Subject: Field robot for our maize plots

Hello,

We are the robotics club of an agricultural college. We need one wheeled robot that drives itself between maize rows, records the plants on both sides and weeds the strip beneath it with a powered roller. New members learn on it, so the electronics should be visible and every part replaceable.

Our rows are 750 mm apart. With its wheels straight the robot may be 550 mm wide. It must pass under a 750 mm shelf in our van, and two people must be able to lift it, so 45 kg at most. It should reach 1.8 m/s, cross 30 mm clods, climb short 20 degree banks and stand on them unpowered. Our headland is 2.5 m deep, and it must turn there into the next gap.

The roller should weed a strip at least 200 mm wide and carry 0.5 kg of soil and weeds. It should follow the ground from 25 mm below the wheels to 50 mm above, and rise 50 mm clear for turning.

We have these parts, which it must carry:
- a 270 degree laser scanner, 106 x 106 x 180 mm, to find the stems below the leaves
- a rear scanner, 60 x 60 x 86 mm
- two stereo cameras, 175 x 30 x 33 mm, and two small USB cameras
- a mini-ITX computer, 170 x 170 mm
- 22.2 V, 10 Ah battery packs, 48 x 70 x 165 mm, to be swapped without tools. Plan for 450 W continuous.

A latching emergency stop to IEC 60947-5-5 must halt it within 1 m on level ground and leave the computer running. Releasing the stop must not restart anything. Expect dust and damp soil, but no rain.

We can spend about €20,000 on parts and outside work; our members assemble it. We understand that you have the usual prototype shop, with machining, sheet work, welding, woodwork and printing, and suppliers for castings, mouldings, gears and electronics.

Regards,
The club's workshop lead

# The design

**What the row and the bank ask**

At the 45 kg limit the robot weighs 441 N. A 20 degree bank takes 151 N, and soft soil at a rolling resistance of 0.1 adds 41 N, so the wheels must push 192 N for a short time. The parked robot must resist 151 N with the power off. One wheel on a 30 mm clod must not lift another.

Only one robot is wanted, and the budget has to cover many bought units. That rules out moulds and casting patterns. I use laser-cut plate, slotted profile, turned and milled pieces, and printed nylon where the shape is awkward.

**One motor and two steered axles**

Four wheel motors would be the obvious drive. Each needs a gearbox, a controller and a brake, with cables across a steered joint. One central motor buys that set once, which suits the budget, though it costs me two differentials and their shafts. I take the central motor and keep to stock bevel and mitre gears, bored to order.

The motor gives 220 W. Through 5:1 it delivers 3.1 N m rated and 12 N m peak at 637 rpm. Two 20-tooth gears and an idler carry this 66 mm down to a through shaft at axle height. The bevel gears reduce by 3:1 again, so the 180 mm tyres run at 2.0 m/s. Push is 3.1 × 3 / 0.09 = 103 N rated and 400 N peak, so the bank is short-time duty. A spring-applied 1 N m brake on the rotor gives 1 × 5 × 3 / 0.09 = 167 N at the tyres. That is barely 1.1 times the 151 N of a parked robot, which could roll onto someone. A 2 N m brake must replace it and gives 333 N; its harder stop has to be tested for tipping, in reverse too. Only 1 mm is free behind the present one, so a longer brake needs a notch in the computer's rear panel, and its coil current must be checked against the 0.5 A feed that it shares with the contactor.

Skid steering would tear the headland and could not move sideways. Steering only the front axle at 37 degrees puts the turning centre 440 / tan 37 + 171 = 755 mm from the robot's centreline. Steering both axles brings it to 463 mm and lets the robot crab. The two axles then follow equal paths, so I need no centre differential.

Each axle has one steering motor, a crank, a drag link and a tie rod. The rear axle is the heavier, at about 250 N. Turning on the spot takes 0.8 × 125 N × 0.047 m = 4.7 N m a wheel (the lever combines the 41 mm kingpin offset with the tyre's width), or about 9.5 N m at the crank in the worst position. The motor is rated at 10 N m and peaks at 14. At 45 kg the turn takes 10.6 N m, so the peak's permitted duration must be checked. The wheel's middle lies between its two 6001 bearings, so the robot's weight hardly tilts them; side forces at the tyre still do.

**Keeping four tyres down**

A rigid frame would lift a wheel on the first clod. Each axle therefore swings and rolls by itself under two model-car dampers. The swing pins lie on the centre of the propeller joint, so the shaft needs only 1.5 mm of slide either way. From rest an axle can roll about 5.5 degrees before a strut reaches its end, which is 40 mm between its wheels. The rear springs are stiffer, 8.8 against 3.9 N/mm, because the battery and roller hang at the back.

The central box has two 10 mm bulkheads and 5 mm side plates, all 6061 aluminium. The front bulkhead also closes the milled gear case. Flat 5 mm arches run over the axles to profile legs. Bearing seats and dowel holes are milled in one set-up, because they fix the shaft lines. The transfer gears and the drive shafts that I have turned are 42CrMo4; the most heavily loaded transfer tooth sees 12 / 0.015 = 800 N.

**Sensors under a 750 mm shelf**

The large scanner hangs upside down in front, which puts its window about 130 mm above the soil, among the stems. Standing upright, it would look out above its own body. A tall camera mast would break the height limit, so a 12 mm tube reaches forward from a short mast, and its tilt is set by hand. The stereo cameras stand on the lid and look sideways.

The computer sits low between the axles, and power and control sit on the deck above. Their covers are mostly clear acrylic, and the long sides are hinged, so members can see the wiring and reach it. Only the small power box behind has a black top and back, and sides that unscrew. The battery stands at the rear under one strap. Its plug is on the outside of the power box.

**A roller that floats**

A roller fixed at one height would dig in or hang clear. Mine trails on a hinge. A worm gearmotor on a post works it through a crank and a slotted link, and the slot leaves it free to ride on the soil. The worm holds it up without current. The post is spruce: cheap, easy to replace, and wide enough to fill the gap between its two cross bars.

The implement weighs about 1.5 kg. With 0.5 kg of soil that makes 1.9 N m about the hinge. Raised, the link has a 52 mm lever, so it carries 37 N, and the crank needs 37 × 0.058 = 2.1 N m of its 3 N m rating.

The drum turns against the wheels, so the soil's drag trails it. That drag also lightens it: contact is 1.9 / (0.088 + 0.8 × 0.110) = 11 N, and the drum needs 0.8 × 11 × 0.065 = 0.6 N m of a rated 1 N m. Drum, cheeks and bars are printed in nylon, since each is wanted only once or a few times.

I allow 37 N m of tipping on the rear tower, an estimate still to be tested. An arm from each rear bracket to the deck rail takes 37 / (2 × 0.188) = 98 N.

**Wiring and building**

The battery feeds a 40 A fuse and a contactor. The stop button drops the contactor and the brake, while the computer keeps its own feed. A separate start button must be pressed afterwards. Leads to the axles pass through grommets in the strut bridges and hang in loops for the travel.

Differentials, wheel ends and gear case are built on the bench, where the differentials are also shimmed. The bulkheads go on round the gear case and motor, the axles slide onto the through shaft, and arches and struts follow; the side plates then tie them together. Next come the rear tower, computer, deck, fixed covers, front sensors, roller and hinged covers. Wheels and battery go in last. A wheel comes off with one screw.

**Against the brief**

- Width: met, 500 mm over the wheel screws against 550. At full lock the tyres reach roughly 560 mm.
- Height: met, about 625 mm over the lift motor and its cable, standing on its wheels.
- Mass: not shown. 40 kg is a target; pieces, cables and the changes still due must be summed against 45 kg.
- Speed: not shown. 2.0 m/s assumes 24 V; in proportion a 22.2 V pack gives 1.85 m/s, and below 21.6 V it misses 1.8. The motor's speed on a low pack must settle the gearing.
- Clods: met on firm ground, 37 mm under the kingpin screws against 30. That is the lowest point, and it is not generous: tyre squash and sinking in soft soil must be measured and stay under 7 mm.
- Bank: missed where its foot is sharp. The drive has the push, with 400 N peak against 192 N, but the climb takes 1.9 times its rating, so the motor's heating must be worked out; the 1 N m brake, with 167 N against 151 N, holds too narrowly. And the raised drum touches the soil where the slope changes abruptly by more than about 12 degrees, and the front scanner does at about 18. A 20 degree bank needs a rounded foot. The brief grants none, so the raised drum, its lever and its hinge must all sit higher, and so must the scanner. The drum's arm must grow with them, since its 99 mm cannot span the 110 + 30 + 25 − 65 = 100 mm from a hinge 30 mm higher to the axis of a drum 25 mm below the wheels; heights and arm have to be worked out.
- Headland: to be tested. On paper the tail needs 0.70 m to leave the row and sweeps a 0.92 m radius; with some crabbing that is about 1.9 m. The outer wheel turns 27 degrees where 19 would roll cleanly, so the tyres scrub and the true radius may differ.
- Roller: reach met as modelled. The strip is 245 mm wide (200 asked), it follows from 32 mm below to 70 mm above, and its lowest point rises 58 mm clear (25, 50 and 50 asked). Weeding with 11 N of contact is to be tested; the drum may need ballast. The soil load is within both motors' ratings. Reach and loads must be worked out again for the higher hinge and longer arm.
- Customer's equipment: all carried. Stem detection is to be tested; the software for driving and recording isn't in the model and must be written.
- Battery swap: met, one strap and one plug, no tools.
- 450 W: to be tested. Rated loads add up to about 375 W before losses.
- Stop: 90 J / 167 N = 0.54 m at 45 kg, or 0.27 m with the stronger brake if the tyres grip, plus the brake's closing time; to be tested. The switch must be ordered to the standard; releasing it does not restart the drives.
- Dust and damp: to be tested. The drive's gears and universal joints are sealed, but the steering's ball ends are open and the covers have open cable slots; boots and slot seals must be added.
- Visible electronics: met, though the computer is seen through the slots of its metal cage.
- Replaceable parts: met for all that is screwed or pinned. Missed for tyres and the cemented cover pieces, which are replaced together with what they are glued to: they need clamps or screws, unless the club, still to be asked, agrees.
- Budget: not costed; parts and outside work must be priced against €20,000 before ordering. The single drive set, stock gears, model-car tyres and dampers, flat plates and wooden post serve it.

Some weak spots stay open. If one wheel on each axle loses grip, the open differentials leave the robot stuck; the club must say whether it needs limited-slip ones. On a bank open differentials also let the robot roll away past its brake, so it must carry two wheel chocks. About 63% of the weight is on the rear axle. The roller must be lifted before reversing, and the post's bolts need drawing up as the wood dries.

**Not yet safe to leave on a bank**

The model that follows still lacks the 2 N m brake, the chocks and the higher roller and scanner. All four hold up its release.

design.py (build123d, millimetres) builds the pieces and their assembly, and ends with product, the parts list, where each made piece names the folder of its shop programs. Its other words: bodies: what moves as one, the first standing still; joins: how the copies of a body hold; joints: a tree, each at 0 in the pose drawn; flexible: thin and springy; stops: copies that meet at the end of a range; loops: pins that close a linkage; couples: gears, screws, belts and cables; rolls: how it runs on the floor; springs: their two ends; cables: drawn only; order: each copy with the way it comes from, and how far; show: about six seconds of the product at work; along: threaded on before the wire is fixed; bends: pressed aside as the other moves; yearly: how many are made in a year; spec: the ratings, loads, sizes and flows of such a product; drives: what moves each axis; tools: tool points with their payload. Part 1 of 5:

FILE: design.py
"""Maize-row field robot: one central motor, two sprung and steered axles with differentials
two laser scanners, a camera mast, and a lifted weeding roller. X forward, Y left, Z up."""

import math
from contextlib import contextmanager

from build123d import *


X, Y, Z = Vector(1, 0, 0), Vector(0, 1, 0), Vector(0, 0, 1)
SIDES = {"left": 1, "right": -1}
BOTH = (1, -1)


def square(a, b, centre=(0, 0)):
    return [(centre[0] + i * a, centre[1] + j * b) for i in BOTH for j in BOTH]


def circle(pcd, count, first=0, centre=(0, 0)):
    turns = [math.radians(first + 360 * k / count) for k in range(count)]
    return [(centre[0] + pcd / 2 * math.cos(t), centre[1] + pcd / 2 * math.sin(t)) for t in turns]


def about_x(half):
    """A whole outline from its half above the x axis."""
    return half + [(p[0], -p[1], *p[2:]) for p in reversed(half)]


def about_y(half):
    return half + [(-p[0], *p[1:]) for p in reversed(half)]


def groove(r, z, d, width):
    return [(r, z), (d / 2, z), (d / 2, z + width), (r, z + width)]


def turned(points, degrees, origin):
    c, s = math.cos(math.radians(degrees)), math.sin(math.radians(degrees))
    return [(origin[0] + u * c - v * s, origin[1] + u * s + v * c) for u, v in points]


# Outlines are corners (x, y) or (x, y, radius); turned profiles are (radius, z) or (radius, z, chamfer).

# ---- Standards
PITCH = {3: 0.5, 4: 0.7, 5: 0.8, 6: 1.0}  # ISO 261
CLEAR = {3: 3.4, 4: 4.5, 5: 5.5, 6: 6.6}  # ISO 273
CAP_HEAD = {3: (5.5, 2.5), 4: (7, 3), 5: (8.5, 4), 6: (10, 5)}  # ISO 4762: head, key
BUTTON_HEAD = {3: (5.7, 2), 4: (7.6, 2.5), 5: (9.5, 3), 6: (10.5, 4)}  # ISO 7380: head, key
HEXAGON_HEAD = {6: (10, 4)}  # ISO 4017: flats, height
LOCK_NUT = {3: (5.5, 2.4, 4), 4: (7, 3.2, 5), 5: (8, 4.7, 6.2), 6: (10, 5.2, 7)}  # ISO 10511: flats, hexagon, height
BEARINGS = {6001: (12, 17.1, 28, 8), 6800: (10, 12.9, 19, 5), 6900: (10, 13.8, 22, 6), 6901: (12, 15.8, 24, 6), 6904: (20, 25.4, 37, 9)}  # 2RS: bore, inner ring, outside, width
SEATS = {number: round(outside - 0.01, 2) for number, (_, _, outside, _) in BEARINGS.items()}  # N7
KEY, KEY_LENGTH, KEY_DEPTH, KEYWAY_TOP = 4, 14, 2.5, 7.8  # DIN 6885 on a 12 shaft
PIN = 4  # ISO 8752
WIDE_WASHER = 1.5  # mudguard washer 5.3 x 25
LARGE_WASHER = 1.2  # ISO 7093, 5.3 x 15
DOWEL, DOWEL_TIGHT, DOWEL_SLIP, DOWEL_DEPTH = 4, 3.98, 4.02, 7  # ISO 2338 m6: pressed into one piece, sliding in the other
INSERT_HOLE, INSERT_LENGTH = {4: 5.6, 6: 8}, 8  # heat-set inserts; the knurl, 0.7 larger, melts into the wall
JOINT_D, JOINT_HALF, JOINT_BORE, JOINT_DEPTH, JOINT_PIN = 22, 24, 10, 12, 18  # DIN 808 universal joint 22 x 48, with round or hexagon bores
BOOT_INNER, BOOT_OUTER = [(11, 12), (11, 11), (14.4, 5.5), (15.2, -1.5)], [(11, 18), (11, 14.5), (16.6, 7), (17.8, -3)]
SPIGOT_R = 4.99  # a shaft's end in that joint's bore
PLATE, HEAVY, SHEET, GLAZING = 5, 10, 3, 4
PROFILE, PROFILE_CORE = 20, 4.2
PROFILE_SLOT = [(3.1, 10), (3.1, 8.2), (5.5, 8.2), (5.5, 6.6), (2.4, 3.5)]  # 20 x 20, slot 6

# ---- Vehicle
AXLE_X, AXLE_Z = 220, 90
KINGPIN_Y = 171
SWING_X = 100  # centre of the propeller joint and of the axle's swing
STEER = 37
BUMP, DROOP, ROLL, MID_STROKE = 10.4, 4.7, 8, 2.4  # where the struts reach the ends of their stroke; the roll is that at mid stroke

# ---- Wheels (along the stub axle, from the kingpin)
TYRE_R, TYRE_WIDTH, WHEEL_MIDDLE = 90, 64, 41
RIM_BORE, RIM_D = 130, 138
STAR_AT, STAR_THICK, SPOKE_WIDTH, WHEEL_HEX = 65, 8, 20, 24
HEX_TURN, SPOKES_TURNED = 50, {"front": 290, "rear": 50}
HUB_AT, HUB_BEARINGS, HUB_KEY, WHEEL_THREAD = 48, (32, 40), 57.5, (6, 10)
RIM_PROFILE = [(RIM_BORE / 2, -32, 0.5), (RIM_D / 2, -32, 1), (RIM_D / 2, 33.5), (71, 33.5), (71, 35, 0.5), (RIM_BORE / 2, 35, 0.5)]
HUB_SHORT = 0.6  # the hexagon ends inside the star, so that the cap clamps even the thinnest plate; its screw takes 3 N m and threadlocker
HUB_LENGTH = STAR_AT + STAR_THICK - HUB_AT - HUB_SHORT
HUB_PROFILE = [(6, 0, 0.3), (8.5, 0, 0.3), (8.5, 5), (16, 5, 0.5), (16, HUB_LENGTH), (6, HUB_LENGTH, 0.3)]
CAP_PROFILE = [(3.3, 0), (17, 0), (17, 2.5, 1), (3.3, 2.5)]
STUB_PROFILE = [(0, 12.5), (SPIGOT_R, 12.5, 0.5), (SPIGOT_R, 24), (8, 24, 0.3), (8, 32, 0.3), (6.005, 32), (6.005, 48), (5.99, 49), (5.99, 72, 0.5), (0, 72)]

# ---- Differential
MODULE, CROWN_TEETH, PINION_TEETH, MITRE_TEETH = 1.5, 45, 15, 16
CROWN_BACK, CROWN_SCREWS = 21, circle(56, 6, 30)
CASE_BEARING, CASE_ROOM, SPIDER_PIN_HOLE = 34, 18, 5.97
SPIDER_BACK, SPIDER_FLOAT, SPIDER_PAD = 14.5, 0.05, 14  # a bronze pad, saddled in the case's bore, takes each spider's thrust: 226 N and 1.8 MPa at peak torque
CASE_PROFILE = [(7, -43, 0.3), (10.005, -43, 0.5), (10.005, -34), (12, -34), (12, -24), (21.98, -24, 1), (21.98, 21), (33, 21, 0.3), (33, 25, 0.3), (CASE_ROOM, 25, 0.5), (CASE_ROOM, -17.1), (7, -17.1, 0.3)]
LID_PROFILE = [(7, 17.1, 0.3), (17.98, 17.1, 0.5), (17.98, 25), (33, 25, 0.3), (33, 29, 0.3), (12, 29), (12, 34), (10.005, 34), (10.005, 43, 0.5), (7, 43, 0.3)]
HOUSING_X, HOUSING_Y, HOUSING_Z, HOUSING_BORE = 43, 37, 40, 72
COVER_HALF, COVER_THICK, COVER_SCREWS = 39, 13, square(33, 33)
COVER_CORNER, COVER_SPIGOT = 6, HOUSING_BORE - 0.04
SEAL_D, SEAL_WIDTH, SEAL_AT = 18, 4, 7.5
CASE_SHIM = 0.5  # nominal; picked in steps of 0.05 for 0.1 of backlash and 0.05 of end float; warmed to 80 C, a cover draws off its bearing
PINION_SHIM = 0.5  # nominal; under the tube's flange it moves tube, shaft and pinion as one, and is cut from 0.3 to 0.8 sheet to set the mounting distance within 0.05
TUBE_SCREWS, TUBE_FLANGE, FLANGE_R = square(12, 22), 49, 30
CLIP_GROOVE = (90.1, 28.6, 1.6)  # DIN 471: place, diameter, width
TUBE_SEAT = SEATS[6900] / 2
TUBE_PROFILE = [(TUBE_SEAT, 38, 0.5), (14.98, 38, 0.5), (14.98, HOUSING_X + PINION_SHIM), (FLANGE_R, HOUSING_X + PINION_SHIM, 0.3), (FLANGE_R, TUBE_FLANGE, 0.5), (20, TUBE_FLANGE), (20, 54, 0.3), (14.97, 54), *groove(14.97, *CLIP_GROOVE), (14.97, 95, 0.8), (TUBE_SEAT, 95, 0.5), (TUBE_SEAT, 89), (9.5, 89), (9.5, 51), (TUBE_SEAT, 51)]
PINION_BEARINGS, PINION_PIN, SHIM_RING = (45, 89), 39.5, 1  # the rings only keep pinion and joint off the bearings' seals
PINION_SHAFT_PROFILE = [(0, 26), (SPIGOT_R, 26, 0.5), (SPIGOT_R, 44), (5.005, 45), (5.005, 51), (6.5, 51), (6.5, 88.8), (5.005, 88.8), (5.005, 95), (SPIGOT_R, 96), (SPIGOT_R, 107.5, 0.5), (0, 107.5)]
HALF_SHAFT_HEX, HALF_SHAFT_HEX_END = 8, 29
# The half shaft slides in its bearing and its side gear: the stub axle's collar alone keeps the joint's centre on the kingpin.
HALF_SHAFT_PROFILE = [(0, 10), (4.97, 10, 1), (4.97, 112), (SPIGOT_R, 112), (SPIGOT_R, 158.5, 0.5), (0, 158.5)]

# ---- Axle carrier (x outward from the axle's middle)
CARRIER = 6
CARRIER_TOP = HOUSING_Z + CARRIER
HOUSING_SCREWS = square(34, 14)
WEB_Y, WEB_THICK, WEB_HALF = 114, 12, 14
WEB_SCREWS = square(8, WEB_Y)
WEB_KEEPER = [(0, 15.5)]  # a screwed washer laps the outer ring of the half shaft's bearing
HOUSING_DOWELS, WEB_DOWELS = about_y([(HOUSING_SCREWS[0][0], 0)]), about_x([(0, WEB_Y)])
TOP_PLATE = about_x([(104, 10, 6), (83, 37, 6), (44, 37, 10), (22, 70, 20), (22, 106, 8), (14, 122, 8), (14, KINGPIN_Y + 14, 13), (-14, KINGPIN_Y + 14, 13), (-14, 70, 20), (-42, 30, 8)])
BOTTOM_PLATE = about_x([(43, 40, 8), (14, 125, 20), (14, KINGPIN_Y + 14, 13), (-14, KINGPIN_Y + 14, 13), (-14, 150, 20), (-72, 24, 10)])
BOTTOM_WINDOWS = [[(-48, 46, 4), (-12, 46, 4), (-14, 118, 3)], [(4, 52, 4), (27, 52, 4), (6, 104, 3)]]
YOKE_BRIDGE, YOKE_Y, YOKE_Z, YOKE_BORE = (32, 64), 42, 21, 34
YOKE = about_x([(YOKE_BRIDGE[1], YOKE_Y, 12), (-12, YOKE_Y, 2), (-12, 27, 2), (YOKE_BRIDGE[0], 27, 7.5)])
LUG_Y, LUG_WALL, LUG_SCREWS = YOKE_Y + 1, 6, [(66, 8), (66, -8)]
LUG_DOWELS = about_x([(55, 10)])  # reamed with the through shaft's bearing seat, they keep the swing axis on the joint's centre
KNUCKLE_FACE, KNUCKLE_BACK, KNUCKLE_HALF, KNUCKLE_TOP, KNUCKLE_BOTTOM, KNUCKLE_GAP = 48, 26, 20, 35, -39, 20
KNUCKLE_PLAN = about_y([(10, -12, 9), (KNUCKLE_HALF, KNUCKLE_BACK), (KNUCKLE_HALF, KNUCKLE_FACE, 2)])
RETAINER_SCREWS, ARM_SCREWS = square(12, 15), [(12, 36), (-12, 36)]
SHOULDER = 12

# ---- Steering: 37 degrees at the crank turn the inner wheel 37 and the outer 27
CRANK_X, CRANK_PIN, DRAG_PIN, TIE_PIN = 68, (-37, -18), (42, -4), (-45, -18)
ARM_THICK, CRANK_Z, CRANK_THICK, CRANK_HUB, CRANK_CROSS_PIN = 4, 50, 8, 26, 18
BALL_WIDTH, BALL_D, ROD_END_LENGTH, ROD_END_THREAD = 9, 12.7, 30, 18  # DIN ISO 12240-4 K, M6
ROD_THREAD, CRANK_HUB_D = (6, 19), 21
ROD_Z = CRANK_Z + CRANK_THICK + BALL_WIDTH / 2
TIE_LENGTH = 2 * (KINGPIN_Y + TIE_PIN[1])
DRAG_LENGTH = math.dist((CRANK_X + CRANK_PIN[0], CRANK_PIN[1]), (DRAG_PIN[0], KINGPIN_Y + DRAG_PIN[1]))
PILLARS, PILLAR, PILLAR_SEAT, PILLAR_THREAD = [(8, 30), (8, -30), (29, 0)], 34, 7, (4, 10)
PILLAR_PROFILE = [(0, -4), (3.49, -4, 0.3), (3.49, 0), (5, 0), (5, PILLAR), (3.49, PILLAR), (3.49, PILLAR + 4, 0.3), (0, PILLAR + 4)]  # its spigots keep the motor over the crank's bearing
CRANK_BORE, STEER_PILOT, SPINDLE_COLLAR = 10, 22, 3.7
SPINDLE_SEAT = BEARINGS[6800][2] + 0.01  # H7: this bearing floats, and the gearbox sets the crank's height
SPINDLE_PROFILE = [(0, -22), (2.99, -22, 0.3), (2.99, -10.5), (5.005, -10.5, 0.5), (5.005, -SPINDLE_COLLAR), (6.25, -SPINDLE_COLLAR), (6.25, 0), (5.02, 0), (5.02, 10, 0.5), (0, 10)]
ENCODER_Z, ENCODER_PILOT, ENCODER_POSTS = 12, 12, square(16, 19)
COUPLING_Z, COUPLING_D, COUPLING_LENGTH, COUPLING_SCREWS = 17, 16, 20, [(0, 4), (0, 16)]
ENCODER_SCREWS, STEER_MOTOR_SCREWS = circle(28, 3, 60), circle(34, 4, 45)

# ---- Struts
STRUT_TOP, STRUT_FOOT = (72, 302), (95, 149)  # y, z
STRUT_LENGTH = math.dist(STRUT_TOP, STRUT_FOOT)
STRUT_EYE, SPRING_TOP, SPRING_FITTED, SPRING_D = 16, 35, 75, 28
SPRINGS = {"front": (2.8, 10, 85.5), "rear": (3.2, 8, 85.5)}  # wire, coils, free length: 3.9 and 8.8 N/mm; 41 and 92 N carry the tail-heavy body level
STRUT_IN, STRUT_OUT, BUMP_RUBBER = 20, 10, 12  # the rubber takes the last 5 of the way in
STRUT_LUG_SCREW = 8
STRUT_NECK, STRUT_COLLAR = 8, (10, 1.5)  # the balls are waisted, so that the eyes follow the swing to full bump

# ---- Central box
BOX_Y, BOX_BOTTOM, BOX_TOP = 105, 72, 175
BULKHEAD_X = 64
BULKHEAD_MIDDLE = BULKHEAD_X + HEAVY / 2
SIDE_SCREW_Z, TRAY_SCREW_Y, BELLY_SCREW_Y = (97, 145), 62, 85
BULKHEAD_WINDOW = [(52, 118, 7), (86, 118, 7), (86, 156, 7), (52, 156, 7)]
GEAR_TEETH, IDLER_TEETH, GEAR_FACE, BACKLASH = 20, 24, (8, 20), 0.12
GEAR_KEY, GEAR_SET_SCREW = 10, 4
GEAR_CENTRES = MODULE * (GEAR_TEETH + IDLER_TEETH) / 2
IDLER_Z, MOTOR_Z = AXLE_Z + GEAR_CENTRES, AXLE_Z + 2 * GEAR_CENTRES
MOTOR_X, GEAR_X, MOTOR_SIDE, MOTOR_PILOT = 30, 42, 75, 32
MOTOR_SCREWS, MOTOR_LENGTH, BRAKE_D, BRAKE_LENGTH = circle(52, 4, 45), 165, 60, 15
GEAR_CASE_Y, GEAR_CASE_Z, GEAR_SEAL = 36, (BOX_BOTTOM - 2, 187), (15, 24, 5)  # its floor lies flush in the belly plate
GEAR_CASE = about_y([(GEAR_CASE_Y, z, 8) for z in GEAR_CASE_Z])
GEAR_ROOM = about_y([(24, 72.5, 17), (24, 182, 8)])
GEAR_CASE_SCREWS, GEAR_CASE_DOWELS = about_y([(30, 84), (30, 166)]), [(30, 100), (-30, 150)]
GEAR_PROFILE = [(6, 0, 0.3), (12, 0, 0.5), (12, 8), (16.5, 8), (16.5, 20), (8.5, 20), (8.5, 21), (6, 21, 0.3)]
IDLER_SEAT, IDLER_FLOAT = BEARINGS[6900][2] + 0.01, 0.5  # H7: the bearing in the gear case floats, and the one in the bulkhead locates the idler
IDLER_PROFILE = [(0, -7.8), (5.005, -7.8, 0.5), (5.005, -2), (6.5, -2), (6.5, 8), (19.5, 8), (19.5, 20), (6.5, 20), (6.5, 22), (5.005, 22), (5.005, 27.8, 0.5), (0, 27.8)]
# Each propeller joint slides 1.5 either way on a greased hexagon of the through shaft, so the swing yoke alone locates the axle
SLIDING_HEX, PLUNGE = JOINT_BORE - 0.08, 1.5
HEX_ROOT, HEX_TIP = SWING_X - JOINT_HALF - PLUNGE, SWING_X - JOINT_HALF + JOINT_DEPTH - PLUNGE
SHAFT_END = [(6.005, BULKHEAD_X + HEAVY), (5.9, HEX_ROOT), (5.9, HEX_TIP, 1.3), (0, HEX_TIP)]
THROUGH_SHAFT_PROFILE = [*[(r, -z, *edge) for r, z, *edge in reversed(SHAFT_END)], (6.005, -BULKHEAD_X), (7.5, -BULKHEAD_X, 0.5), (7.5, GEAR_X), (6.005, GEAR_X), *SHAFT_END]
SIDE_PLATE = [(-127, 77, 2), (127, 77, 2), (127, 168, 2), (-127, 168, 2)]
FOOT_SCREWS = [(106, 90), (106, 128), (106, 153)]
LAMP_Z, LAMP_LEAD = 113, (52, 156)

# ---- Side frames, rails and uprights (x, z)
ARCH_Y = BOX_Y - PLATE
LEG_X, LEG_Y, LEG_BOTTOM, MAST_TOP = 344, ARCH_Y - PROFILE / 2, 120, 460
LEG_SCREWS = [(LEG_X, 134), (LEG_X, 158)]
BRIDGE_X, BRIDGE_SCREW_Z, STAY_Z, TIE_BAR = 243, (297, 315), 306, (179, 298)
TIE_BAR_THREAD, BRIDGE_WAY = (5, 13), (44, 329)
RAIL_Z, RAIL_ENDS = 335, (-354, 251)
ARCH = [(96, 78, 2), (140, 78, 4), (150, 150, 30), (181, 240, 60), (191, 311, 20), (232, 311, 20), (235, 277, 20), (298, 172, 20), (300, 120, 4), (354, 120, 2), (354, 170, 2), (316, 170, 6), (252, 277, 20), (251, 344, 2), (236, 344, 2), (236, 322, 3), (171, 322, 4), (168, 245, 60), (143, 168, 6), (96, 168, 2)]
BRIDGE = about_y([(24, 324, 6), (34, 314, 6), (46, 314, 8), (58, 288, 4), (ARCH_Y, 288), (ARCH_Y, 325), (79, 325, 1), (70, 343, 3)])
NOSE_PLATE = [(318, 86, 3), (354, 86, 3), (387, 100, 3), (388, 114, 3), (410, 127, 3), (410, 170, 2), (318, 170, 2)]
TAIL_PLATE = [(-318, 167, 2), (-458, 167, 2), (-458, 126, 2), (-435, 121, 5), (-357, 80, 5), (-318, 80, 2)]
NOSE_BAR, TAIL_BAR, POST_BAR = (383, 135), (-404, 140), (-472, 367)
UPRIGHT_X, UPRIGHT_Y, UPRIGHT_ENDS = -449, BOX_Y + PLATE + PROFILE / 2, (98, 380)
TAIL_SCREW_Z, BRACKET_SCREW_Z = (137, 157), (320, 360)

# ---- Computer cage and enclosure
TRAY_TOP, TRAY_X, DOOR_Y = BOX_TOP + SHEET, 151, 124
CAGE_POSTS, POST_SIDE, CAGE_END_SCREWS = square(146, 115), 10, (30, 140)
MAINBOARD_AT, MAINBOARD_LIFT = (2, 0), 25
MAINBOARD_HOLES = [(74.84, 78.65), (51.98, -78.83), (-80.1, 78.65), (-80.1, -78.83)]  # mini-ITX holes C, F, H and J
CAGE_X, CAGE_Y, CAGE_HEIGHT, CAGE_FOOT, CAGE_SHEET, CAGE_SCREWS = 92, 90, 100, 110, 1.5, square(45, 102)
DECK_Z = RAIL_Z + PROFILE / 2
DECK_TOP = DECK_Z + SHEET
HOOD_ENDS, HOOD_Y, HOOD_HEIGHT = (-262, 257), 130, 92
LID_TOP = DECK_TOP + HOOD_HEIGHT + GLAZING
HOOD_POSTS = [(x, s * 121) for x in (HOOD_ENDS[0] + 9, HOOD_ENDS[1] - 9) for s in BOTH]
DECK_SCREWS = [(x, s * LEG_Y) for x in (-100, 215) for s in BOTH]
HINGE_X, HINGE_LENGTH, LONG_HINGE, HINGE_UP, HINGE_IN = 98, 76, 230, 17, 11
LEAF, HINGE_PIN, DOOR_OPEN, FLAP_OPEN = 1.2, (3.1, 0), 103, 180
STRAP_X, PANEL_POST_THREAD = -6, (4, 10)
POWER_BOX, POWER_ANGLE_X, POWER_ANGLE_SCREWS = (-353, -275), -312, [(-5, 14), (5, 14)]
POWER_POSTS = [(POWER_BOX[0] + 9, s * 121) for s in BOTH]
PANEL_X, PANEL_LIFT, PANEL_THICK, PANEL_POSTS = -244, 50, 6, square(47, 88)
STOP_BUTTON, MAIN_SWITCH, DISPLAY_AT = (6, -52), (-34, -52), (0, 30)
BUTTONS = [(s * 41, y) for s in BOTH for y in (0, 20, 40, 60)]
DISPLAY_HOLES = square(27.5, 46.5)  # 20 x 4 display, 93 x 55
BOARD_SIZE, BOARD_THICK, BOARD_HOLES, BOARD_LIFT = (100, 80), 1.6, square(45, 35), 10
BOARDS = {"Controller board": (-60, -30), "Power board": (-190, -30)}
MODULES = {  # place on the deck, length, width, height
    "Contactor": ((-314, 8), 44, 44, 50),
    "Main fuse": ((-314, -66), 44, 20, 22),
    "Motor driver": ((-190, 55), 70, 46, 24),
    "Brake chopper": ((-214, -LEG_Y), 60, 24, 20),  # its screws and the resistor's end over the deck rail's slot
    "Brake resistor": ((45, -LEG_Y), 65, 47, 24),
    "Converter 12 V": ((-70, 55), 74, 46, 30),
    "Converter 5 V": ((50, 55), 60, 40, 22),
    "Inertial unit": ((50, 0), 36, 28, 13),
    "Network switch": ((170, 45), 80, 56, 24),
    "USB hub": ((170, -45), 80, 36, 20),
}
DECK_WAYS = {"rear right": (-125, -32), "rear left": (-125, 20), "front right": (115, -20), "front left": (115, 20), "loom": (-174, -112)}
LID_WAY, LID_WAY_SIZE = (-125, -100), (36, 14)
PLUGS = {  # places on the boards
    "Power board": {
        "battery": (-43, 0), "contactor": (-30, 0), "drive": (-23.6, -30), "front steering": (-4.5, -30), "rear steering": (11.5, -30), "implement": (27.5, -30), "switch": (-19.5, 30),
        "12 V": (-4.5, 30), "5 V": (11.5, 30), "front scanner": (31, 30), "rear scanner": (42, 23), "controller": (42, 14), "chopper": (-44, -22),
    },
    "Controller board": {
        "supply": (-42, 14), "display": (-40, -10), "computer": (-20, -32), "implement bus": (-27, 31), "rear bus": (-9, 31), "drive bus": (9, 31), "front bus": (27, 31),
        "stop": (-1, -32), "start": (12, -32), "coil": (22.5, -32), "brake": (33, -32),
    },
}

# ---- Mast, cameras and front scanner
BOOM_AT, BOOM_SLOPE, BOOM_D, BOOM_ENDS = (364, 524), 7, 12, (-184, 228)
BOOM_WALL, STAY_THICK = 2, 4
CLAMP_AT, WEBCAM_AT, WEBCAM_TILT, WEBCAM_SCREWS = 177, (18, -35), -62, [(-6, 10), (-6, -10)]
STAY_POST_X, STAY_POST_TOP, STAY_POST_SCREWS = 192, 582, [(0, 28), (0, 40)]
# The boom tilts with a barrel in the mast head's fork, and slides through it as its tail bolt runs along the stay's slot. A thumb nut clamps the tail, and the knob the barrel.
HEAD_Y, BARREL_D, FORK_WIDTH, FORK_DEPTH = 15, 22, BOOM_D + 1, 18  # the fork's inside
STAY_SLOT, TAIL_BOLT, STAY_REACH = (25, 126), 4, BOOM_AT[0] - STAY_POST_X
BOOM_TAIL = -round(STAY_REACH / math.cos(math.radians(BOOM_SLOPE)), 1)
BOOM_TILT = [round(math.degrees(math.atan2(BOOM_AT[1] - LID_TOP - z, STAY_REACH)) - BOOM_SLOPE, 1) for z in (STAY_SLOT[1] - TAIL_BOLT / 2, STAY_SLOT[0] + TAIL_BOLT / 2)]
NECK_HOLE = (15, 22)
STEREO = {"right": (234, 31), "left": (208, 8)}  # x and height of each camera's post
STEREO_Y, STEREO_HOLDER, STEREO_SCREWS = 85, 36, [(-18, 8), (-18, -8)]
SCANNER_AT, SCANNER_TILT, SCANNER_SCREWS = (442, 210), 5, [(-17, 32), (-23, -35), (36, -2)]
SCANNER_Y, THIN = 51, 2
CHEEK_Y = LEG_Y - PROFILE / 2 - PLATE
CHEEK = [(335, 163, 2), (426, 165, 10), (449, 177, 3), (466, 174, 6), (466, 195, 3), (485, 205, 4), (485, 217, 4), (461, 231, 3), (448, 286, 4), (435, 286, 4), (422, 248, 3), (386, 262, 6), (368, 263, 3), (368, 286, 3), (335, 286, 2)]
CHEEK_WINDOWS = [[(376, 251, 2), (420, 231, 2), (407, 214, 2)], [(407, 202, 2), (422, 183, 2), (382, 172, 2)], [(373, 243, 2), (401, 208, 2), (373, 175, 2)], [(430, 244, 2), (441.5, 277, 1.5), (452, 235, 2)]]
CHEEK_SCREW_Z, ROOF_SCREWS, ROOF_TOP = (185, 255), [(361, 278), (441.5, 278)], 292

# ---- Rear frame, scanner and battery
# An arm of each rear bracket ties its upright to the deck rail, 190 above the tail plate's screws: 37 N m on the tower puts 100 N in each arm.
ARM_END, ARM_HALF, RAIL_SCREWS = -281, 9, [(-330, RAIL_Z), (-290, RAIL_Z)]  # behind the leads
BRACKET_ARM = [(-440, RAIL_Z - ARM_HALF, 6), (ARM_END, RAIL_Z - ARM_HALF, 3), (ARM_END, RAIL_Z + ARM_HALF, 3), (-440, RAIL_Z + ARM_HALF, 6)]
REAR_BRACKET = [(-440, 306, 2), *BRACKET_ARM, (-440, 378, 2), (-462, 378, 3), (-474, 411, 6), (-556, 433, 8), (-556, 408, 8), (-545, 404, 4), (-490, 306, 4)]
CORD_EYE = (POST_BAR[0], 351)  # grommet of the elastic stay
REAR_WINDOW = [(-534, 405, 2), (-494, 395, 8), (-482, 378, 8), (-483, 330, 4), (-494, 330, 4)]
SHELF_AT, SHELF_TILT, SHELF_SCREWS = (-548, 432), -15, [(4, -14), (56, -14)]
SMALL_SCANNER_SCREWS, GUARD_SCREWS, VISOR_SCREWS, REAR_CAMERA_SCREWS = square(25, 25), [(-18, -36), (12, -36)], [(46, 18), (46, -18)], [(-38, -46), (-38, -58)]
GUARD = [(24, -28, 3), (-44, -28, 5), (-44, -66, 8), (-22, -82, 6), (14, -68, 3), (20, -83, 3), (-19, -98, 4), (-14, -118, 2), (-7, -108, 3), (36, -93, 5)]
BATTERY_AT, BATTERY_SIZE, HOLDER_SCREW_Z = (-383, -68, 176), (48, 70, 165), (215, 350)
HOLDER_PLAY, HOLDER_WALL, HOLDER_FLOOR, HOLDER_RING = 0.4, 3, (-8, 4), (134, 141)
BATTERY_STRAP, HOLDER_GUARD = (16, 1.5), 1.5  # the guard keeps the pack off the rear bracket's arm
BATTERY_PLUG, BATTERY_PLUG_SCREWS = (-66, 392), [(-16, 0), (16, 0)]  # XT90 in the power box's back
GUIDE_Y, GUIDE_Z, GUIDE_FOOT = -120, 406, 8

# ---- Lift and roller
# The post's bolts go right through, with wide washers and lock nuts, and can be drawn up as the wood dries. 1.2 N m gives 1.2 kN: under 3 MPa across the grain.
POST_ENDS, POST_X, POST_SIZE, POST_TIE_Z = (125, 588), -438, (48, 38), 470
LIFT_AT, LIFT_CRANK, LIFT_FACE, LIFT_BOLT_Z = (-491, 502), 62, 22, (490, 520)
LIFT_SENSOR, LIFT_HOME, SECTOR_R = (8, -32), 15, 40  # the crank's sector hangs below the shaft and covers the sensor from this angle upward: the lift's reference
LIFT_MOTOR_SCREWS, LIFT_COVER_SCREWS = circle(30, 3), [(-13, -14), (15, -13), (10, 19)]
HITCH, LEVER, LEVER_DIP, LEVER_Y, LIFT_RANGE = (-519, 110), 64, 15, 37, (-60, 25)  # lever and link
# The crank's pin lifts by the lower end of the link's slot. Fully lowered, the roller trails by its weight from 32 below the wheels' plane to 70 above it.
FLOAT, SLIDE_BLOCK = 70, (16, 12)
ROLLER_DOWN = -27  # the crank's angle as the roller meets level soil
LEVER_PIN, = turned([(LEVER, 0)], -LEVER_DIP, (0, 0))
LINK_PINS = [*turned([LEVER_PIN], 0, HITCH), (LIFT_AT[0] + LIFT_CRANK, LIFT_AT[1])]
LINK_LENGTH = math.dist(*LINK_PINS)
HITCH_SCREW_Z, HITCH_ROD_THREAD, HITCH_BORE, LEVER_WAY = (129, 142), (6, 16), 10.5, (-13, 27)
IMPLEMENT_Y, IMPLEMENT_CHEEK = 131, 10
FRONT_BAR, REAR_BAR, ROLLER_AT, BAR_D = (-35, 44), (-153, 58), (-99, -3), 26  # from the hitch
COLLAR_D, COLLAR_BORE, COLLAR_HEIGHT, BAR_SEAM = 21, 13, 7, 1.2  # round the cheeks' screw heads, and at the bars' ends
ROLLER_R, ROLLER_RING, ROLLER_HEX, ROLLER_PIN = 65, 61.3, 14, 118
DRIVE_PIN, DRIVE_PIN_HOLE = 3, 3.8  # tight in the motor's shaft and loose in the roller's: it passes torque only
SCRAPER_ANGLE, SCRAPER_GAP, BAR_GAP = 8, 1, 8  # it rises at the front, where the apron's edge scrapes it first
ROLLER_MOTOR_SCREWS = circle(31, 4, 45)
ROLLER_SEAT = round(BEARINGS[6901][2] - 0.08, 2)  # a press fit in nylon

# ---- Cable ties: size, place, outward, the lead's way, and the copy that the mount sticks on
TIE_BUNDLES, TIE_LIFT = {"Small": 4.5, "Medium": 7.5, "Large": 13.5}, 2
LOOM_STEP, LOOM_RUN = (1.7, -0.9, 1.7), (Vector(-190, -115, 298), Vector(-165.5, -113, 257))  # the pale loom's cores, and the stretch that has its tie
TIES = {
    "post": ("Medium", (-428, -POST_SIZE[1] / 2, 578), -Y, (10, 0, -7), "Lift post-1"),
    "lift lead": ("Medium", (-96, -56, LID_TOP - GLAZING), -Z, Y, "Hood lid-1"),
    "scanner lead": ("Small", (150, -4, LID_TOP - GLAZING), -Z, -X, "Hood lid-1"),
    "arch": ("Large", (-BRIDGE_X, -BOX_Y, 282), -Y, (8, 0, -5), "Arch-3"),
    "upright": ("Medium", (UPRIGHT_X, -UPRIGHT_Y - PROFILE / 2, 163), -Y, -X, "Upright-2"),
    "cheek": ("Medium", (-578, IMPLEMENT_Y + IMPLEMENT_CHEEK, 136), Y, -X, "Motor cheek-1"),
    "front guide": ("Small", (308, GUIDE_Y + 4, GUIDE_Z), Y, -X, "Cable guide-1"),
    "rear guide": ("Small", (-409, GUIDE_Y - 2, GUIDE_Z + 10), Z, -Y, "Cable guide-2"),
}


def at(point=(0, 0, 0), way=Z, x=None):
    """A place whose z axis is way."""
    way = Vector(way).normalized()
    x = Vector(x) if x is not None else Y if abs(way.X) > 0.9 else X
    return Plane(Vector(point), x - way * x.dot(way), way).location


def on_z(z, points, way=1):
    return [at((x, y, z), Z * way) for x, y in points]


def on_y(y, points, way=1):
    return [at((x, y, z), Y * way) for x, z in points]


def on_x(x, points, way=1):
    return [at((x, y, z), X * way) for y, z in points]


CENTRE = [(0, 0)]


def outline(corners, plane=Plane.XY, chamfered=False):
    """A face through the corners; a third number rounds that corner, or chamfers it."""
    points, runs = [Vector(c[0], c[1]) for c in corners], []
    for k, (corner, p) in enumerate(zip(corners, points)):
        size = corner[2] if len(corner) > 2 else 0
        a, b = (points[k - 1] - p).normalized(), (points[(k + 1) % len(points)] - p).normalized()
        half = math.radians(a.get_angle(b)) / 2
        if not size:
            runs.append([p])
        elif chamfered:
            runs.append([p + a * size, p + b * size])
        else:
            back = size / math.tan(half)
            runs.append([p + a * back, p + (a + b).normalized() * (size / math.sin(half) - size), p + b * back])
    edges = []
    for run, following in zip(runs, runs[1:] + runs[:1]):
        if len(run) > 1:
            edges.append(Edge.make_line(*run) if len(run) == 2 else Edge.make_three_point_arc(*run))
        if (following[0] - run[-1]).length > 1e-6:
            edges.append(Edge.make_line(run[-1], following[0]))
    face = Face(Wire(edges))
    return plane.location * (face if face.normal_at().Z > 0 else -face)


def section(profile):
    return outline(profile, Plane.XZ, chamfered=True)


def oblong(x0, x1, y0, y1, radius=0):
    return [(x0, y0, radius), (x1, y0, radius), (x1, y1, radius), (x0, y1, radius)]


def hexagon(flats, z=0):
    return outline(circle(flats / math.cos(math.radians(30)), 6), Plane.XY.offset(z))


def boss(d, height, spots, mode=Mode.ADD):
    """Round bosses that stand on the spots."""
    with Locations(*spots):
        Cylinder(d / 2, height, align=(Align.CENTER, Align.CENTER, Align.MIN), mode=mode)


def hole(d, depth, spots):
    """Holes that go in at the spots."""
    with Locations(*spots):
        Cylinder(d / 2, depth, align=(Align.CENTER, Align.CENTER, Align.MAX), mode=Mode.SUBTRACT)


def shaped_hole(profile, spots):
    tool = Solid.revolve(section(profile), 360, Axis.Z)
    add([spot * tool for spot in spots], mode=Mode.SUBTRACT)


def tapped(m, depth, spots):
    """Blind threads, with the tap drill three pitches deeper."""
    core, floor = (m - PITCH[m]) / 2, depth + 3 * PITCH[m]
    shaped_hole([(0, 0), (m / 2, 0), (m / 2, -depth), (core, -depth), (core, -floor), (0, -floor - 0.6 * core)], spots)


def dowel_holes(spots):
    """Blind and reamed; the dowel stops on the step to the drilled hole."""
    seat, floor = DOWEL_TIGHT / 2, DOWEL_DEPTH + 1
    core = round(DOWEL_TIGHT - 0.2, 1) / 2
    shaped_hole([(0, 0), (seat, 0), (seat, -DOWEL_DEPTH), (core, -DOWEL_DEPTH), (core, -floor), (0, -floor - 0.6 * core)], spots)


def stepped_seat(d, depth, through, wall, spots):
    """A seat with a lead-in and a shoulder."""
    shaped_hole([(0, 0), (d / 2 + 0.4, 0), (d / 2, -0.4), (d / 2, -depth), (through / 2, -depth), (through / 2, -wall), (0, -wall)], spots)


def bearing_seat(number, centre):
    _, _, outside, width = BEARINGS[number]
    stepped_seat(SEATS[number], width, outside - 3, HEAVY, on_z(HEAVY, [centre]))


def countersunk(m, depth, spots):
    """Seats for ISO 10642 heads."""
    head, shank = 1.12 * m + 0.05, CLEAR[m] / 2
    shaped_hole([(0, 1), (head + 1, 1), (shank, shank - head), (shank, -depth), (0, -depth)], spots)


def block(x0, x1, y0, y1, z0, z1, radius=0, mode=Mode.ADD):
    extrude(outline(oblong(x0, x1, y0, y1, radius), Plane.XY.offset(z0)), z1 - z0, mode=mode)


def windows(outlines, depth):
    for corners in outlines:
        extrude(outline(corners), depth, mode=Mode.SUBTRACT)


def cross_holes(*heights):
    hole(PIN, 40, on_x(20, [(0, z) for z in heights]))


def keyseat(z):
    seat = outline(oblong(-KEY / 2, KEY / 2, z - KEY_LENGTH / 2, z + KEY_LENGTH / 2, KEY / 2), Plane.YZ.offset(6 - KEY_DEPTH))
    extrude(seat, KEY, mode=Mode.SUBTRACT)


def folded(line, thickness, plane):
    """The section of a sheet that lies left of the line, bent with an inner radius of one thickness."""
    points = [Vector(*p) for p in line]
    lefts = [Z.cross(b - a).normalized() for a, b in zip(points, points[1:])]
    near, far = [], []
    for p, a, b in zip(points, lefts[:1] + lefts, lefts + lefts[-1:]):
        q, turn = p + (a + b) * (thickness / (1 + a.dot(b))), round(a.cross(b).Z)
        near.append((p.X, p.Y, {0: 0, 1: 2, -1: 1}[turn] * thickness))
        far.append((q.X, q.Y, {0: 0, 1: 1, -1: 2}[turn] * thickness))
    return outline(near + far[::-1], plane)


def tooth_gap(teeth, backlash):
    """The gap between two involute teeth of 20 degrees, centred on +x."""
    pitch = MODULE * teeth / 2
    base, root, tip = pitch * math.cos(math.radians(20)), pitch - 1.25 * MODULE, pitch + 1.1 * MODULE
    involute = lambda r: math.tan(math.acos(base / r)) - math.acos(base / r)

    def flank(r, side):
        angle = (math.pi * MODULE / 2 + backlash) / (2 * pitch) + involute(max(r, base)) - involute(pitch)
        return Vector(r * math.cos(angle), side * r * math.sin(angle))

    low = max(base, root + 0.3)
    edges = [Edge.make_line(flank(root, 1), flank(root, -1)), Edge.make_three_point_arc(flank(tip, 1), (tip + 0.3, 0), flank(tip, -1))]
    for side in BOTH:
        edges += [Edge.make_line(flank(root, side), flank(low, side)), Edge.make_three_point_arc(flank(low, side), flank(pitch, side), flank(tip, side))]
    return Wire(edges)


def spur_teeth(teeth):
    gap = Solid.extrude(Face(tooth_gap(teeth, BACKLASH)), Z * (GEAR_FACE[1] - GEAR_FACE[0]))
    add([Pos(0, 0, GEAR_FACE[0]) * Rot(0, 0, 360 * (k + 0.5) / teeth) * gap for k in range(teeth)], mode=Mode.SUBTRACT)


def bevel_point(teeth, mate, inward, above):
    """Radius and height, from the cones' apex, of a point inward of the heel and so many modules above the pitch cone."""
    cone, length = math.atan2(teeth, mate), MODULE * math.hypot(teeth, mate) / 2
    scale, up = 1 - inward / length, above * MODULE
    return scale * (length * math.sin(cone) + up * math.cos(cone)), scale * (length * math.cos(cone) - up * math.sin(cone))


def bevel_rim(teeth, mate, face):
    """The toothed rim's profile: toe root, toe tip, heel tip, heel root."""
    return [bevel_point(teeth, mate, *p) for p in ((face, -1.5), (face, 0.9), (0, 0.9), (0, -1.5))]


def bevel_teeth(teeth, mate, face, phase=0):
    cone, length = math.atan2(teeth, mate), MODULE * math.hypot(teeth, mate) / 2
    back = Plane((0, 0, length / math.cos(cone)), (math.cos(cone), 0, -math.sin(cone)), (math.sin(cone), 0, math.cos(cone)))
    heel = back.location * tooth_gap(teeth / math.cos(cone), 0.2)
    ends = [heel.scale(f, about=(0, 0, 0)) for f in (1.02, 0.98 - face / length)]
    gap = Solid.make_loft(ends, ruled=True)
    add([Rot(0, 0, 360 * (k + phase) / teeth) * gap for k in range(teeth)], mode=Mode.SUBTRACT)


# ---------------------------------------------------------------- Standard parts


def shank(m, length):
    return [(0, -length), (m / 2, -length, 0.1 * m)]


def make_cap_screw(m, length):
    head, key = CAP_HEAD[m]
    with BuildPart() as screw:
        revolve(section(shank(m, length) + [(m / 2, 0), (head / 2, 0), (head / 2, m, 0.1 * m), (0, m)]))
        extrude(hexagon(key, m), -0.55 * m, mode=Mode.SUBTRACT)
    return screw.part


def make_hexagon_screw(m, length):
    flats, head = HEXAGON_HEAD[m]
    with BuildPart() as screw:
        revolve(section(shank(m, length) + [(m / 2, 0), (0, 0)]))
        extrude(hexagon(flats), head)
    return screw.part


def make_button_screw(m, length):
    head, key = BUTTON_HEAD[m]
    with BuildPart() as screw:
        revolve(section(shank(m, length) + [(m / 2, 0), (head / 2, 0), (0.47 * head, 0.18 * m), (0.25 * head, 0.55 * m), (0, 0.55 * m)]))
        extrude(hexagon(key, 0.55 * m), -0.35 * m, mode=Mode.SUBTRACT)
    return screw.part


def make_flat_screw(m, length):
    with BuildPart() as screw:
        revolve(section(shank(m, length) + [(m / 2, -0.62 * m), (1.12 * m, 0), (0, 0)]))
        extrude(hexagon(BUTTON_HEAD[m][1]), -0.44 * m, mode=Mode.SUBTRACT)
    return screw.part


def make_set_screw(m, length):
    with BuildPart() as screw:
        revolve(section(shank(m, length) + [(m / 2, 0), (0, 0)]))
        extrude(hexagon(m / 2), -2, mode=Mode.SUBTRACT)
    return screw.part


def make_shoulder_screw(length):
    with BuildPart() as screw:  # ISO 7379, shoulder 8, M6
        revolve(section(shank(6, length + 11) + [(3, -length), (3.98, -length), (3.98, 0), (6.5, 0), (6.5, 5.5, 0.5), (0, 5.5)]))
        extrude(hexagon(4, 5.5), -3.3, mode=Mode.SUBTRACT)
    return screw.part


def make_lock_nut(m):
    flats, body, height = LOCK_NUT[m]
    with BuildPart() as nut:
        extrude(hexagon(flats), body)
        boss(0.9 * flats, height, [at()])
        Hole(m / 2)
    return nut.part


def make_thin_nut(m, flats, height):
    with BuildPart() as nut:
        extrude(hexagon(flats), height)
        Hole(m / 2)
    return nut.part


def make_sleeve(d, bore, length):
    with BuildPart() as sleeve:
        with BuildSketch():
            Circle(d / 2)
            Circle(bore / 2, mode=Mode.SUBTRACT)
        extrude(amount=length)
    return sleeve.part


def make_insert(m):
    with BuildPart() as insert:
        revolve(section(oblong(m / 2, INSERT_HOLE[m] / 2, -INSERT_LENGTH, 0)))
    return insert.part


def make_dowel(d, length):
    with BuildPart() as pin:
        revolve(section([(0, 0), (d / 2, 0, d / 10), (d / 2, length, d / 10), (0, length)]))
    return pin.part


def make_inner_ring(number):
    bore, ring, _, width = BEARINGS[number]
    return make_sleeve(ring, bore, width)


def make_outer_ring(number):
    _, ring, outside, width = BEARINGS[number]
    return make_sleeve(outside, ring + 0.2, width)


def make_bush(bore, d, flange, flange_thick, length):
    with BuildPart() as bush:
        revolve(section([(bore / 2, -length), (d / 2, -length, 0.3), (d / 2, 0), (flange / 2, 0), (flange / 2, flange_thick - 0.05), (bore / 2, flange_thick - 0.05)]))
    return bush.part


def make_shaft_seal(shaft, d, width):
    r, outside = shaft / 2, d / 2 + 0.1
    with BuildPart() as seal:  # DIN 3760 A, lip toward the grease
        revolve(section([(r - 0.25, 0.8), (r + 0.6, 0), (outside, 0), (outside, width, 0.3), (r + 0.4, width)]))
    return seal.part


def make_grommet(length, width, plate):
    with BuildPart() as grommet:
        for grow, z0, z1, mode in ((0, -plate, 0, Mode.ADD), (1.5, 0, 1.5, Mode.ADD), (0.7, -plate - 1.2, -plate, Mode.ADD), (-1.25, -plate - 2, 2, Mode.SUBTRACT)):
            x, y = length / 2 + grow, width / 2 + grow
            block(-x, x, -y, y, z0, z1, y, mode)
    return grommet.part


def make_cable_tie(bundle):
    middle = [(0, TIE_LIFT + bundle / 2)]
    with BuildPart() as tie:
        block(-6, 6, -6, 6, 0, 1.5, 1.5)
        boss(bundle + 2.4, 3.6, on_x(-1.8, middle))
        hole(bundle, 3.6, on_x(1.8, middle))
    return tie.part


def make_band(length, width, radius):
    x, y, thick = length / 2, width / 2, 1.2
    with BuildPart() as band:  # a cable tie, drawn tight and cut off at its head
        block(-x - thick, x + thick, -y - thick, y + thick, -1.8, 1.8, radius + thick)
        block(x, x + 4.5, -2.5, 2.5, -2.8, 2.8, 1)
        block(-x, x, -y, y, -3, 3, radius, Mode.SUBTRACT)
    return band.part


def make_key():
    with BuildPart() as key:
        with BuildSketch(Plane.YZ.offset(6 - KEY_DEPTH)):
            SlotOverall(KEY_LENGTH, KEY, rotation=90)
        extrude(amount=KEY)
    return key.part


def make_circlip():
    with BuildPart() as clip:
        with BuildSketch():
            with Locations((-0.8, 0)):
                Circle(18)
            Circle(14.3, mode=Mode.SUBTRACT)
            with Locations((16, 0)):
                Rectangle(8, 3, mode=Mode.SUBTRACT)
        extrude(amount=1.5)
    return clip.part


def make_slot_nut():
    with BuildPart() as nut:
        extrude(outline(about_y([(2.8, -5.6), (5.2, -3.2), (5.2, -1.8), (2.9, -1.8), (2.9, -0.5)]), Plane.YZ), 5, both=True)
        Hole(2.5)
    return nut.part


def make_standoff(length):
    with BuildPart() as standoff:
        extrude(hexagon(5.5), length)
        boss(3, 5, on_z(0, CENTRE, -1))
        hole(3, 7, on_z(length, CENTRE))
    return standoff.part


def make_joint_yoke(pin_turn=None):
    """Without a cross pin it has a hexagon bore, and slides."""
    with BuildPart() as yoke:
        extrude(outline([(-4, -4, 3.9), (4, -4, 3.9), (4, 11), (-4, 11)], Plane.YZ), 10.2, both=True)
        block(-7, 7, -5, 5, -5, 11, mode=Mode.SUBTRACT)
        boss(JOINT_D, JOINT_HALF - 11, on_z(11, CENTRE))
        hole(5, 40, on_x(20, CENTRE))
        if pin_turn is None:
            extrude(hexagon(JOINT_BORE, JOINT_HALF), -JOINT_DEPTH, mode=Mode.SUBTRACT)
        else:
            hole(JOINT_BORE, JOINT_DEPTH, on_z(JOINT_HALF, CENTRE))
            with Locations(Rot(0, 0, pin_turn)):
                cross_holes(JOINT_PIN)
    return yoke.part


def make_joint_cross():
    with BuildPart() as cross:
        extrude(outline(oblong(-6.95, 6.95, -6.95, 6.95, 3.5), chamfered=True), 3.5, both=True)
        boss(4.94, 20, on_x(-10, CENTRE))
        boss(4.94, 20, on_y(-10, CENTRE))
    return cross.part


def make_boot_half(wall):
    with BuildPart() as boot:
        revolve(section(wall + [(r + 1, z) for r, z in reversed(wall)]))
    return boot.part


def make_ball():
    with BuildPart() as ball:
        Sphere(BALL_D / 2 - 0.04)
        Box(20, 20, BALL_WIDTH, mode=Mode.INTERSECT)
        Hole(3)
    return ball.part


def make_rod_end():
    with BuildPart() as end:
        Cylinder(10, 6.7)
        revolve(outline([(8, 0), (8, 3), (14, 4.2), (24, 4.2), (27, 5.5), (ROD_END_LENGTH, 5.5), (ROD_END_LENGTH, 0)]), Axis.X)
        Sphere(BALL_D / 2, mode=Mode.SUBTRACT)
        hole(6, 14, on_x(ROD_END_LENGTH, CENTRE))
    return end.part


# ---------------------------------------------------------------- Wheels


def make_tyre():
    half, knobs = TYRE_WIDTH / 2, 40
    with BuildPart() as tyre:
        revolve(outline(about_x([(TYRE_R - 3, half + 1, 11), (72, half + 1), (RIM_D / 2, half - 1)]), Plane.XZ))
        for row, (z, sunk, lean) in enumerate([(-28, 3, -38), (-19, 0, 0), (-9.5, 0, 0), (0, 0, 0), (9.5, 0, 0), (19, 0, 0), (28, 3, 38)]):
            with Locations(*[Rot(0, 0, 360 * (k + row / 2) / knobs) * Pos(TYRE_R - 2.55 - sunk, 0, z) * Rot(0, -lean, 0) for k in range(knobs)]):
                Box(5, 7, 6.5)
    return tyre.part


def rim_screws():
    return [Rot(0, 0, 120 * k) * at((RIM_D / 2 - 0.25, 0, STAR_AT + STAR_THICK / 2 - WHEEL_MIDDLE), X) for k in range(3)]


def make_rim():
    with BuildPart() as rim:
        revolve(section(RIM_PROFILE))
        countersunk(4, 6, rim_screws())
    return rim.part


def make_spoke_star():
    with BuildPart() as star:
        with BuildSketch() as plan:
            Circle(19)
            with PolarLocations(35, 3):
                Rectangle(70, SPOKE_WIDTH)
            fillet([v for v in plan.vertices() if math.hypot(v.X, v.Y) < 20], 8)
            Circle(RIM_BORE / 2 - 0.05, mode=Mode.INTERSECT)
            RegularPolygon(WHEEL_HEX / 2 + 0.1, 6, major_radius=False, mode=Mode.SUBTRACT)
        extrude(amount=STAR_THICK)
        tapped(4, 10, [Rot(0, 0, 120 * k) * at((RIM_BORE / 2, 0, STAR_THICK / 2), X) for k in range(3)])
    return star.part


def make_wheel_hub():
    seat = STAR_AT - HUB_AT
    with BuildPart() as hub:
        revolve(section(HUB_PROFILE))
        with BuildSketch(Plane.XY.offset(seat)):
            Circle(20)
            RegularPolygon(WHEEL_HEX / 2, 6, major_radius=False, rotation=HEX_TURN, mode=Mode.SUBTRACT)
        extrude(amount=STAR_THICK, mode=Mode.SUBTRACT)
        block(0, KEYWAY_TOP, -KEY / 2, KEY / 2, 0, 25, mode=Mode.SUBTRACT)
    return hub.part


def make_wheel_cap():
    with BuildPart() as cap:
        revolve(section(CAP_PROFILE))
    return cap.part


def make_stub_axle():
    with BuildPart() as stub:
        revolve(section(STUB_PROFILE))
        tapped(*WHEEL_THREAD, on_z(STUB_PROFILE[-1][1], CENTRE))
        keyseat(HUB_KEY)
        cross_holes(JOINT_PIN)
    return stub.part


# ---------------------------------------------------------------- Differential; its bevel gears are stock gears, bored and tapped to order


def make_crown_wheel():
    rim = bevel_rim(CROWN_TEETH, PINION_TEETH, 10)
    with BuildPart() as crown:
        revolve(section([(22, rim[0][1]), *rim, (rim[3][0], CROWN_BACK), (22, CROWN_BACK, 0.6)]))
        bevel_teeth(CROWN_TEETH, PINION_TEETH, 10)
        hole(4, 7, on_z(CROWN_BACK, CROWN_SCREWS))
    return crown.part

def make_bevel_pinion():
    rim, back = bevel_rim(PINION_TEETH, CROWN_TEETH, 10), PINION_BEARINGS[0] - SHIM_RING
    with BuildPart() as pinion:
        revolve(section([(5, rim[0][1]), *rim, (rim[3][0], back), (5, back)]))
        bevel_teeth(PINION_TEETH, CROWN_TEETH, 10, 0.25)
        cross_holes(PINION_PIN)
    return pinion.part


def make_side_gear():
    rim = bevel_rim(MITRE_TEETH, MITRE_TEETH, 5)
    with BuildPart() as gear:
        revolve(section([(0, rim[0][1]), *rim, (rim[3][0], 17), (6.97, 17), (6.97, 27, 0.5), (0, 27)]))
        bevel_teeth(MITRE_TEETH, MITRE_TEETH, 5)
        extrude(hexagon(HALF_SHAFT_HEX + 0.06), 30, mode=Mode.SUBTRACT)
    return gear.part


def make_spider_gear():
    rim = bevel_rim(MITRE_TEETH, MITRE_TEETH, 5)
    with BuildPart() as gear:
        revolve(section([(3.03, rim[0][1]), *rim, (SPIDER_PAD / 2, SPIDER_BACK), (3.03, SPIDER_BACK)]))
        bevel_teeth(MITRE_TEETH, MITRE_TEETH, 5)
    return gear.part


def make_spider_pad():
    face = SPIDER_BACK + SPIDER_FLOAT
    with BuildPart() as pad:
        with BuildSketch():
            Circle(CASE_ROOM - 0.01)
            with Locations((-face, 0)):
                Rectangle(CASE_ROOM, SPIDER_PAD, align=(Align.MAX, Align.CENTER), mode=Mode.INTERSECT)
        extrude(amount=SPIDER_PAD / 2, both=True)
        hole(6.1, CASE_ROOM - face, on_x(-face, CENTRE))
    return pad.part


def make_differential_case():
    with BuildPart() as case:
        revolve(section(CASE_PROFILE))
        hole(CLEAR[4], 4, on_z(CROWN_BACK + 4, CROWN_SCREWS))
        hole(SPIDER_PIN_HOLE, 50, on_x(25, CENTRE))
    return case.part


def make_differential_lid():
    with BuildPart() as lid:
        revolve(section(LID_PROFILE))
        hole(CLEAR[4], 4, on_z(CROWN_BACK + 8, CROWN_SCREWS))
    return lid.part


def make_axle_housing():
    with BuildPart() as housing:
        Box(2 * HOUSING_X, 2 * HOUSING_Y, 2 * HOUSING_Z)
        hole(HOUSING_BORE, 2 * HOUSING_Y, on_y(HOUSING_Y, CENTRE))
        chamfer(housing.edges().filter_by(GeomType.CIRCLE), 0.4)
        hole(30, 14, on_x(-HOUSING_X, CENTRE, -1))
        tapped(4, 8, on_x(-HOUSING_X, TUBE_SCREWS, -1))
        for s in BOTH:
            tapped(4, 9, on_y(s * HOUSING_Y, COVER_SCREWS, s))
            tapped(5, 12, on_z(s * HOUSING_Z, HOUSING_SCREWS, s))
            dowel_holes(on_z(s * HOUSING_Z, HOUSING_DOWELS, s))
    return housing.part


def make_housing_cover():
    inside = CASE_BEARING - HOUSING_Y
    with BuildPart() as cover:
        block(-COVER_HALF, COVER_HALF, -COVER_HALF, COVER_HALF, 0, COVER_THICK, COVER_CORNER)
        boss(COVER_SPIGOT, -inside, on_z(0, CENTRE, -1))
        for d, depth in ((SEATS[6904], BEARINGS[6904][3] + CASE_SHIM), (31, SEAL_AT - inside)):
            hole(d, depth, on_z(inside, CENTRE, -1))
        stepped_seat(SEAL_D, SEAL_WIDTH, 12, COVER_THICK - SEAL_AT, on_z(SEAL_AT, CENTRE, -1))
        chamfer(cover.edges().filter_by(GeomType.CIRCLE).group_by(Axis.Z)[0], 0.4)
        hole(CLEAR[4], COVER_THICK, on_z(COVER_THICK, COVER_SCREWS))
    return cover.part


def make_pinion_tube():
    with BuildPart() as tube:
        revolve(section(TUBE_PROFILE))
        hole(CLEAR[4], 6, on_z(TUBE_FLANGE, [(z, y) for y, z in TUBE_SCREWS]))
    return tube.part


def make_pinion_shim():
    with BuildPart() as shim:
        boss(2 * FLANGE_R, PINION_SHIM, [at()])
        hole(30.5, PINION_SHIM, on_z(PINION_SHIM, CENTRE))
        hole(CLEAR[4], PINION_SHIM, on_z(PINION_SHIM, [(z, y) for y, z in TUBE_SCREWS]))
    return shim.part


def make_pinion_shaft():
    with BuildPart() as shaft:
        revolve(section(PINION_SHAFT_PROFILE))
        cross_holes(PINION_PIN, AXLE_X - SWING_X - JOINT_PIN)
    return shaft.part


def make_half_shaft():
    with BuildPart() as shaft:
        revolve(section(HALF_SHAFT_PROFILE))
        with BuildSketch():
            Circle(6)
            RegularPolygon(HALF_SHAFT_HEX / 2, 6, major_radius=False, mode=Mode.SUBTRACT)
        extrude(amount=HALF_SHAFT_HEX_END, mode=Mode.SUBTRACT)
        cross_holes(KINGPIN_Y - JOINT_PIN)
    return shaft.part


# ---------------------------------------------------------------- Axle carrier, steering and struts


def carrier_holes():
    hole(10, CARRIER, on_z(CARRIER, [(0, s * KINGPIN_Y) for s in BOTH]))
    hole(CLEAR[5], CARRIER, on_z(CARRIER, HOUSING_SCREWS + WEB_SCREWS))
    hole(DOWEL_SLIP, CARRIER, on_z(CARRIER, HOUSING_DOWELS + WEB_DOWELS))


def strut_lug_screws(side):
    return [((STRUT_EYE + HEAVY) / 2, side * STRUT_FOOT[0] + s * STRUT_LUG_SCREW) for s in BOTH]


def make_carrier_top():
    with BuildPart() as plate:
        extrude(outline(TOP_PLATE), CARRIER)
        carrier_holes()
        hole(CLEAR[4], CARRIER, on_z(CARRIER, strut_lug_screws(1) + strut_lug_screws(-1)))
        stepped_seat(SPINDLE_SEAT, BEARINGS[6800][3], 16, CARRIER, on_z(CARRIER, [(CRANK_X, 0)]))
        with Locations((CRANK_X, 0)):
            hole(3, CARRIER, on_z(CARRIER, ENCODER_POSTS))
            hole(PILLAR_SEAT, CARRIER, on_z(CARRIER, PILLARS))
    return plate.part


def make_carrier_bottom():
    with BuildPart() as plate:
        extrude(outline(BOTTOM_PLATE), CARRIER)
        carrier_holes()
        windows([[(x, s * y, r) for x, y, r in window] for window in BOTTOM_WINDOWS for s in BOTH], CARRIER)
    return plate.part


def make_carrier_web():
    with BuildPart() as web:
        block(-WEB_HALF, WEB_HALF, -HOUSING_Z, HOUSING_Z, 0, WEB_THICK)
        hole(SEATS[6900], 6, on_z(WEB_THICK, CENTRE))
        hole(19, WEB_THICK, on_z(WEB_THICK, CENTRE))
        chamfer(web.edges().filter_by(GeomType.CIRCLE).group_by(Axis.Z)[-1], 0.4)
        hole(4, WEB_THICK, on_z(WEB_THICK, WEB_KEEPER))
        for s in BOTH:
            tapped(5, 12, on_y(s * HOUSING_Z, [(x, WEB_THICK / 2) for x, y in WEB_SCREWS if y > 0], s))
            dowel_holes(on_y(s * HOUSING_Z, [(0, WEB_THICK / 2)], s))
    return web.part
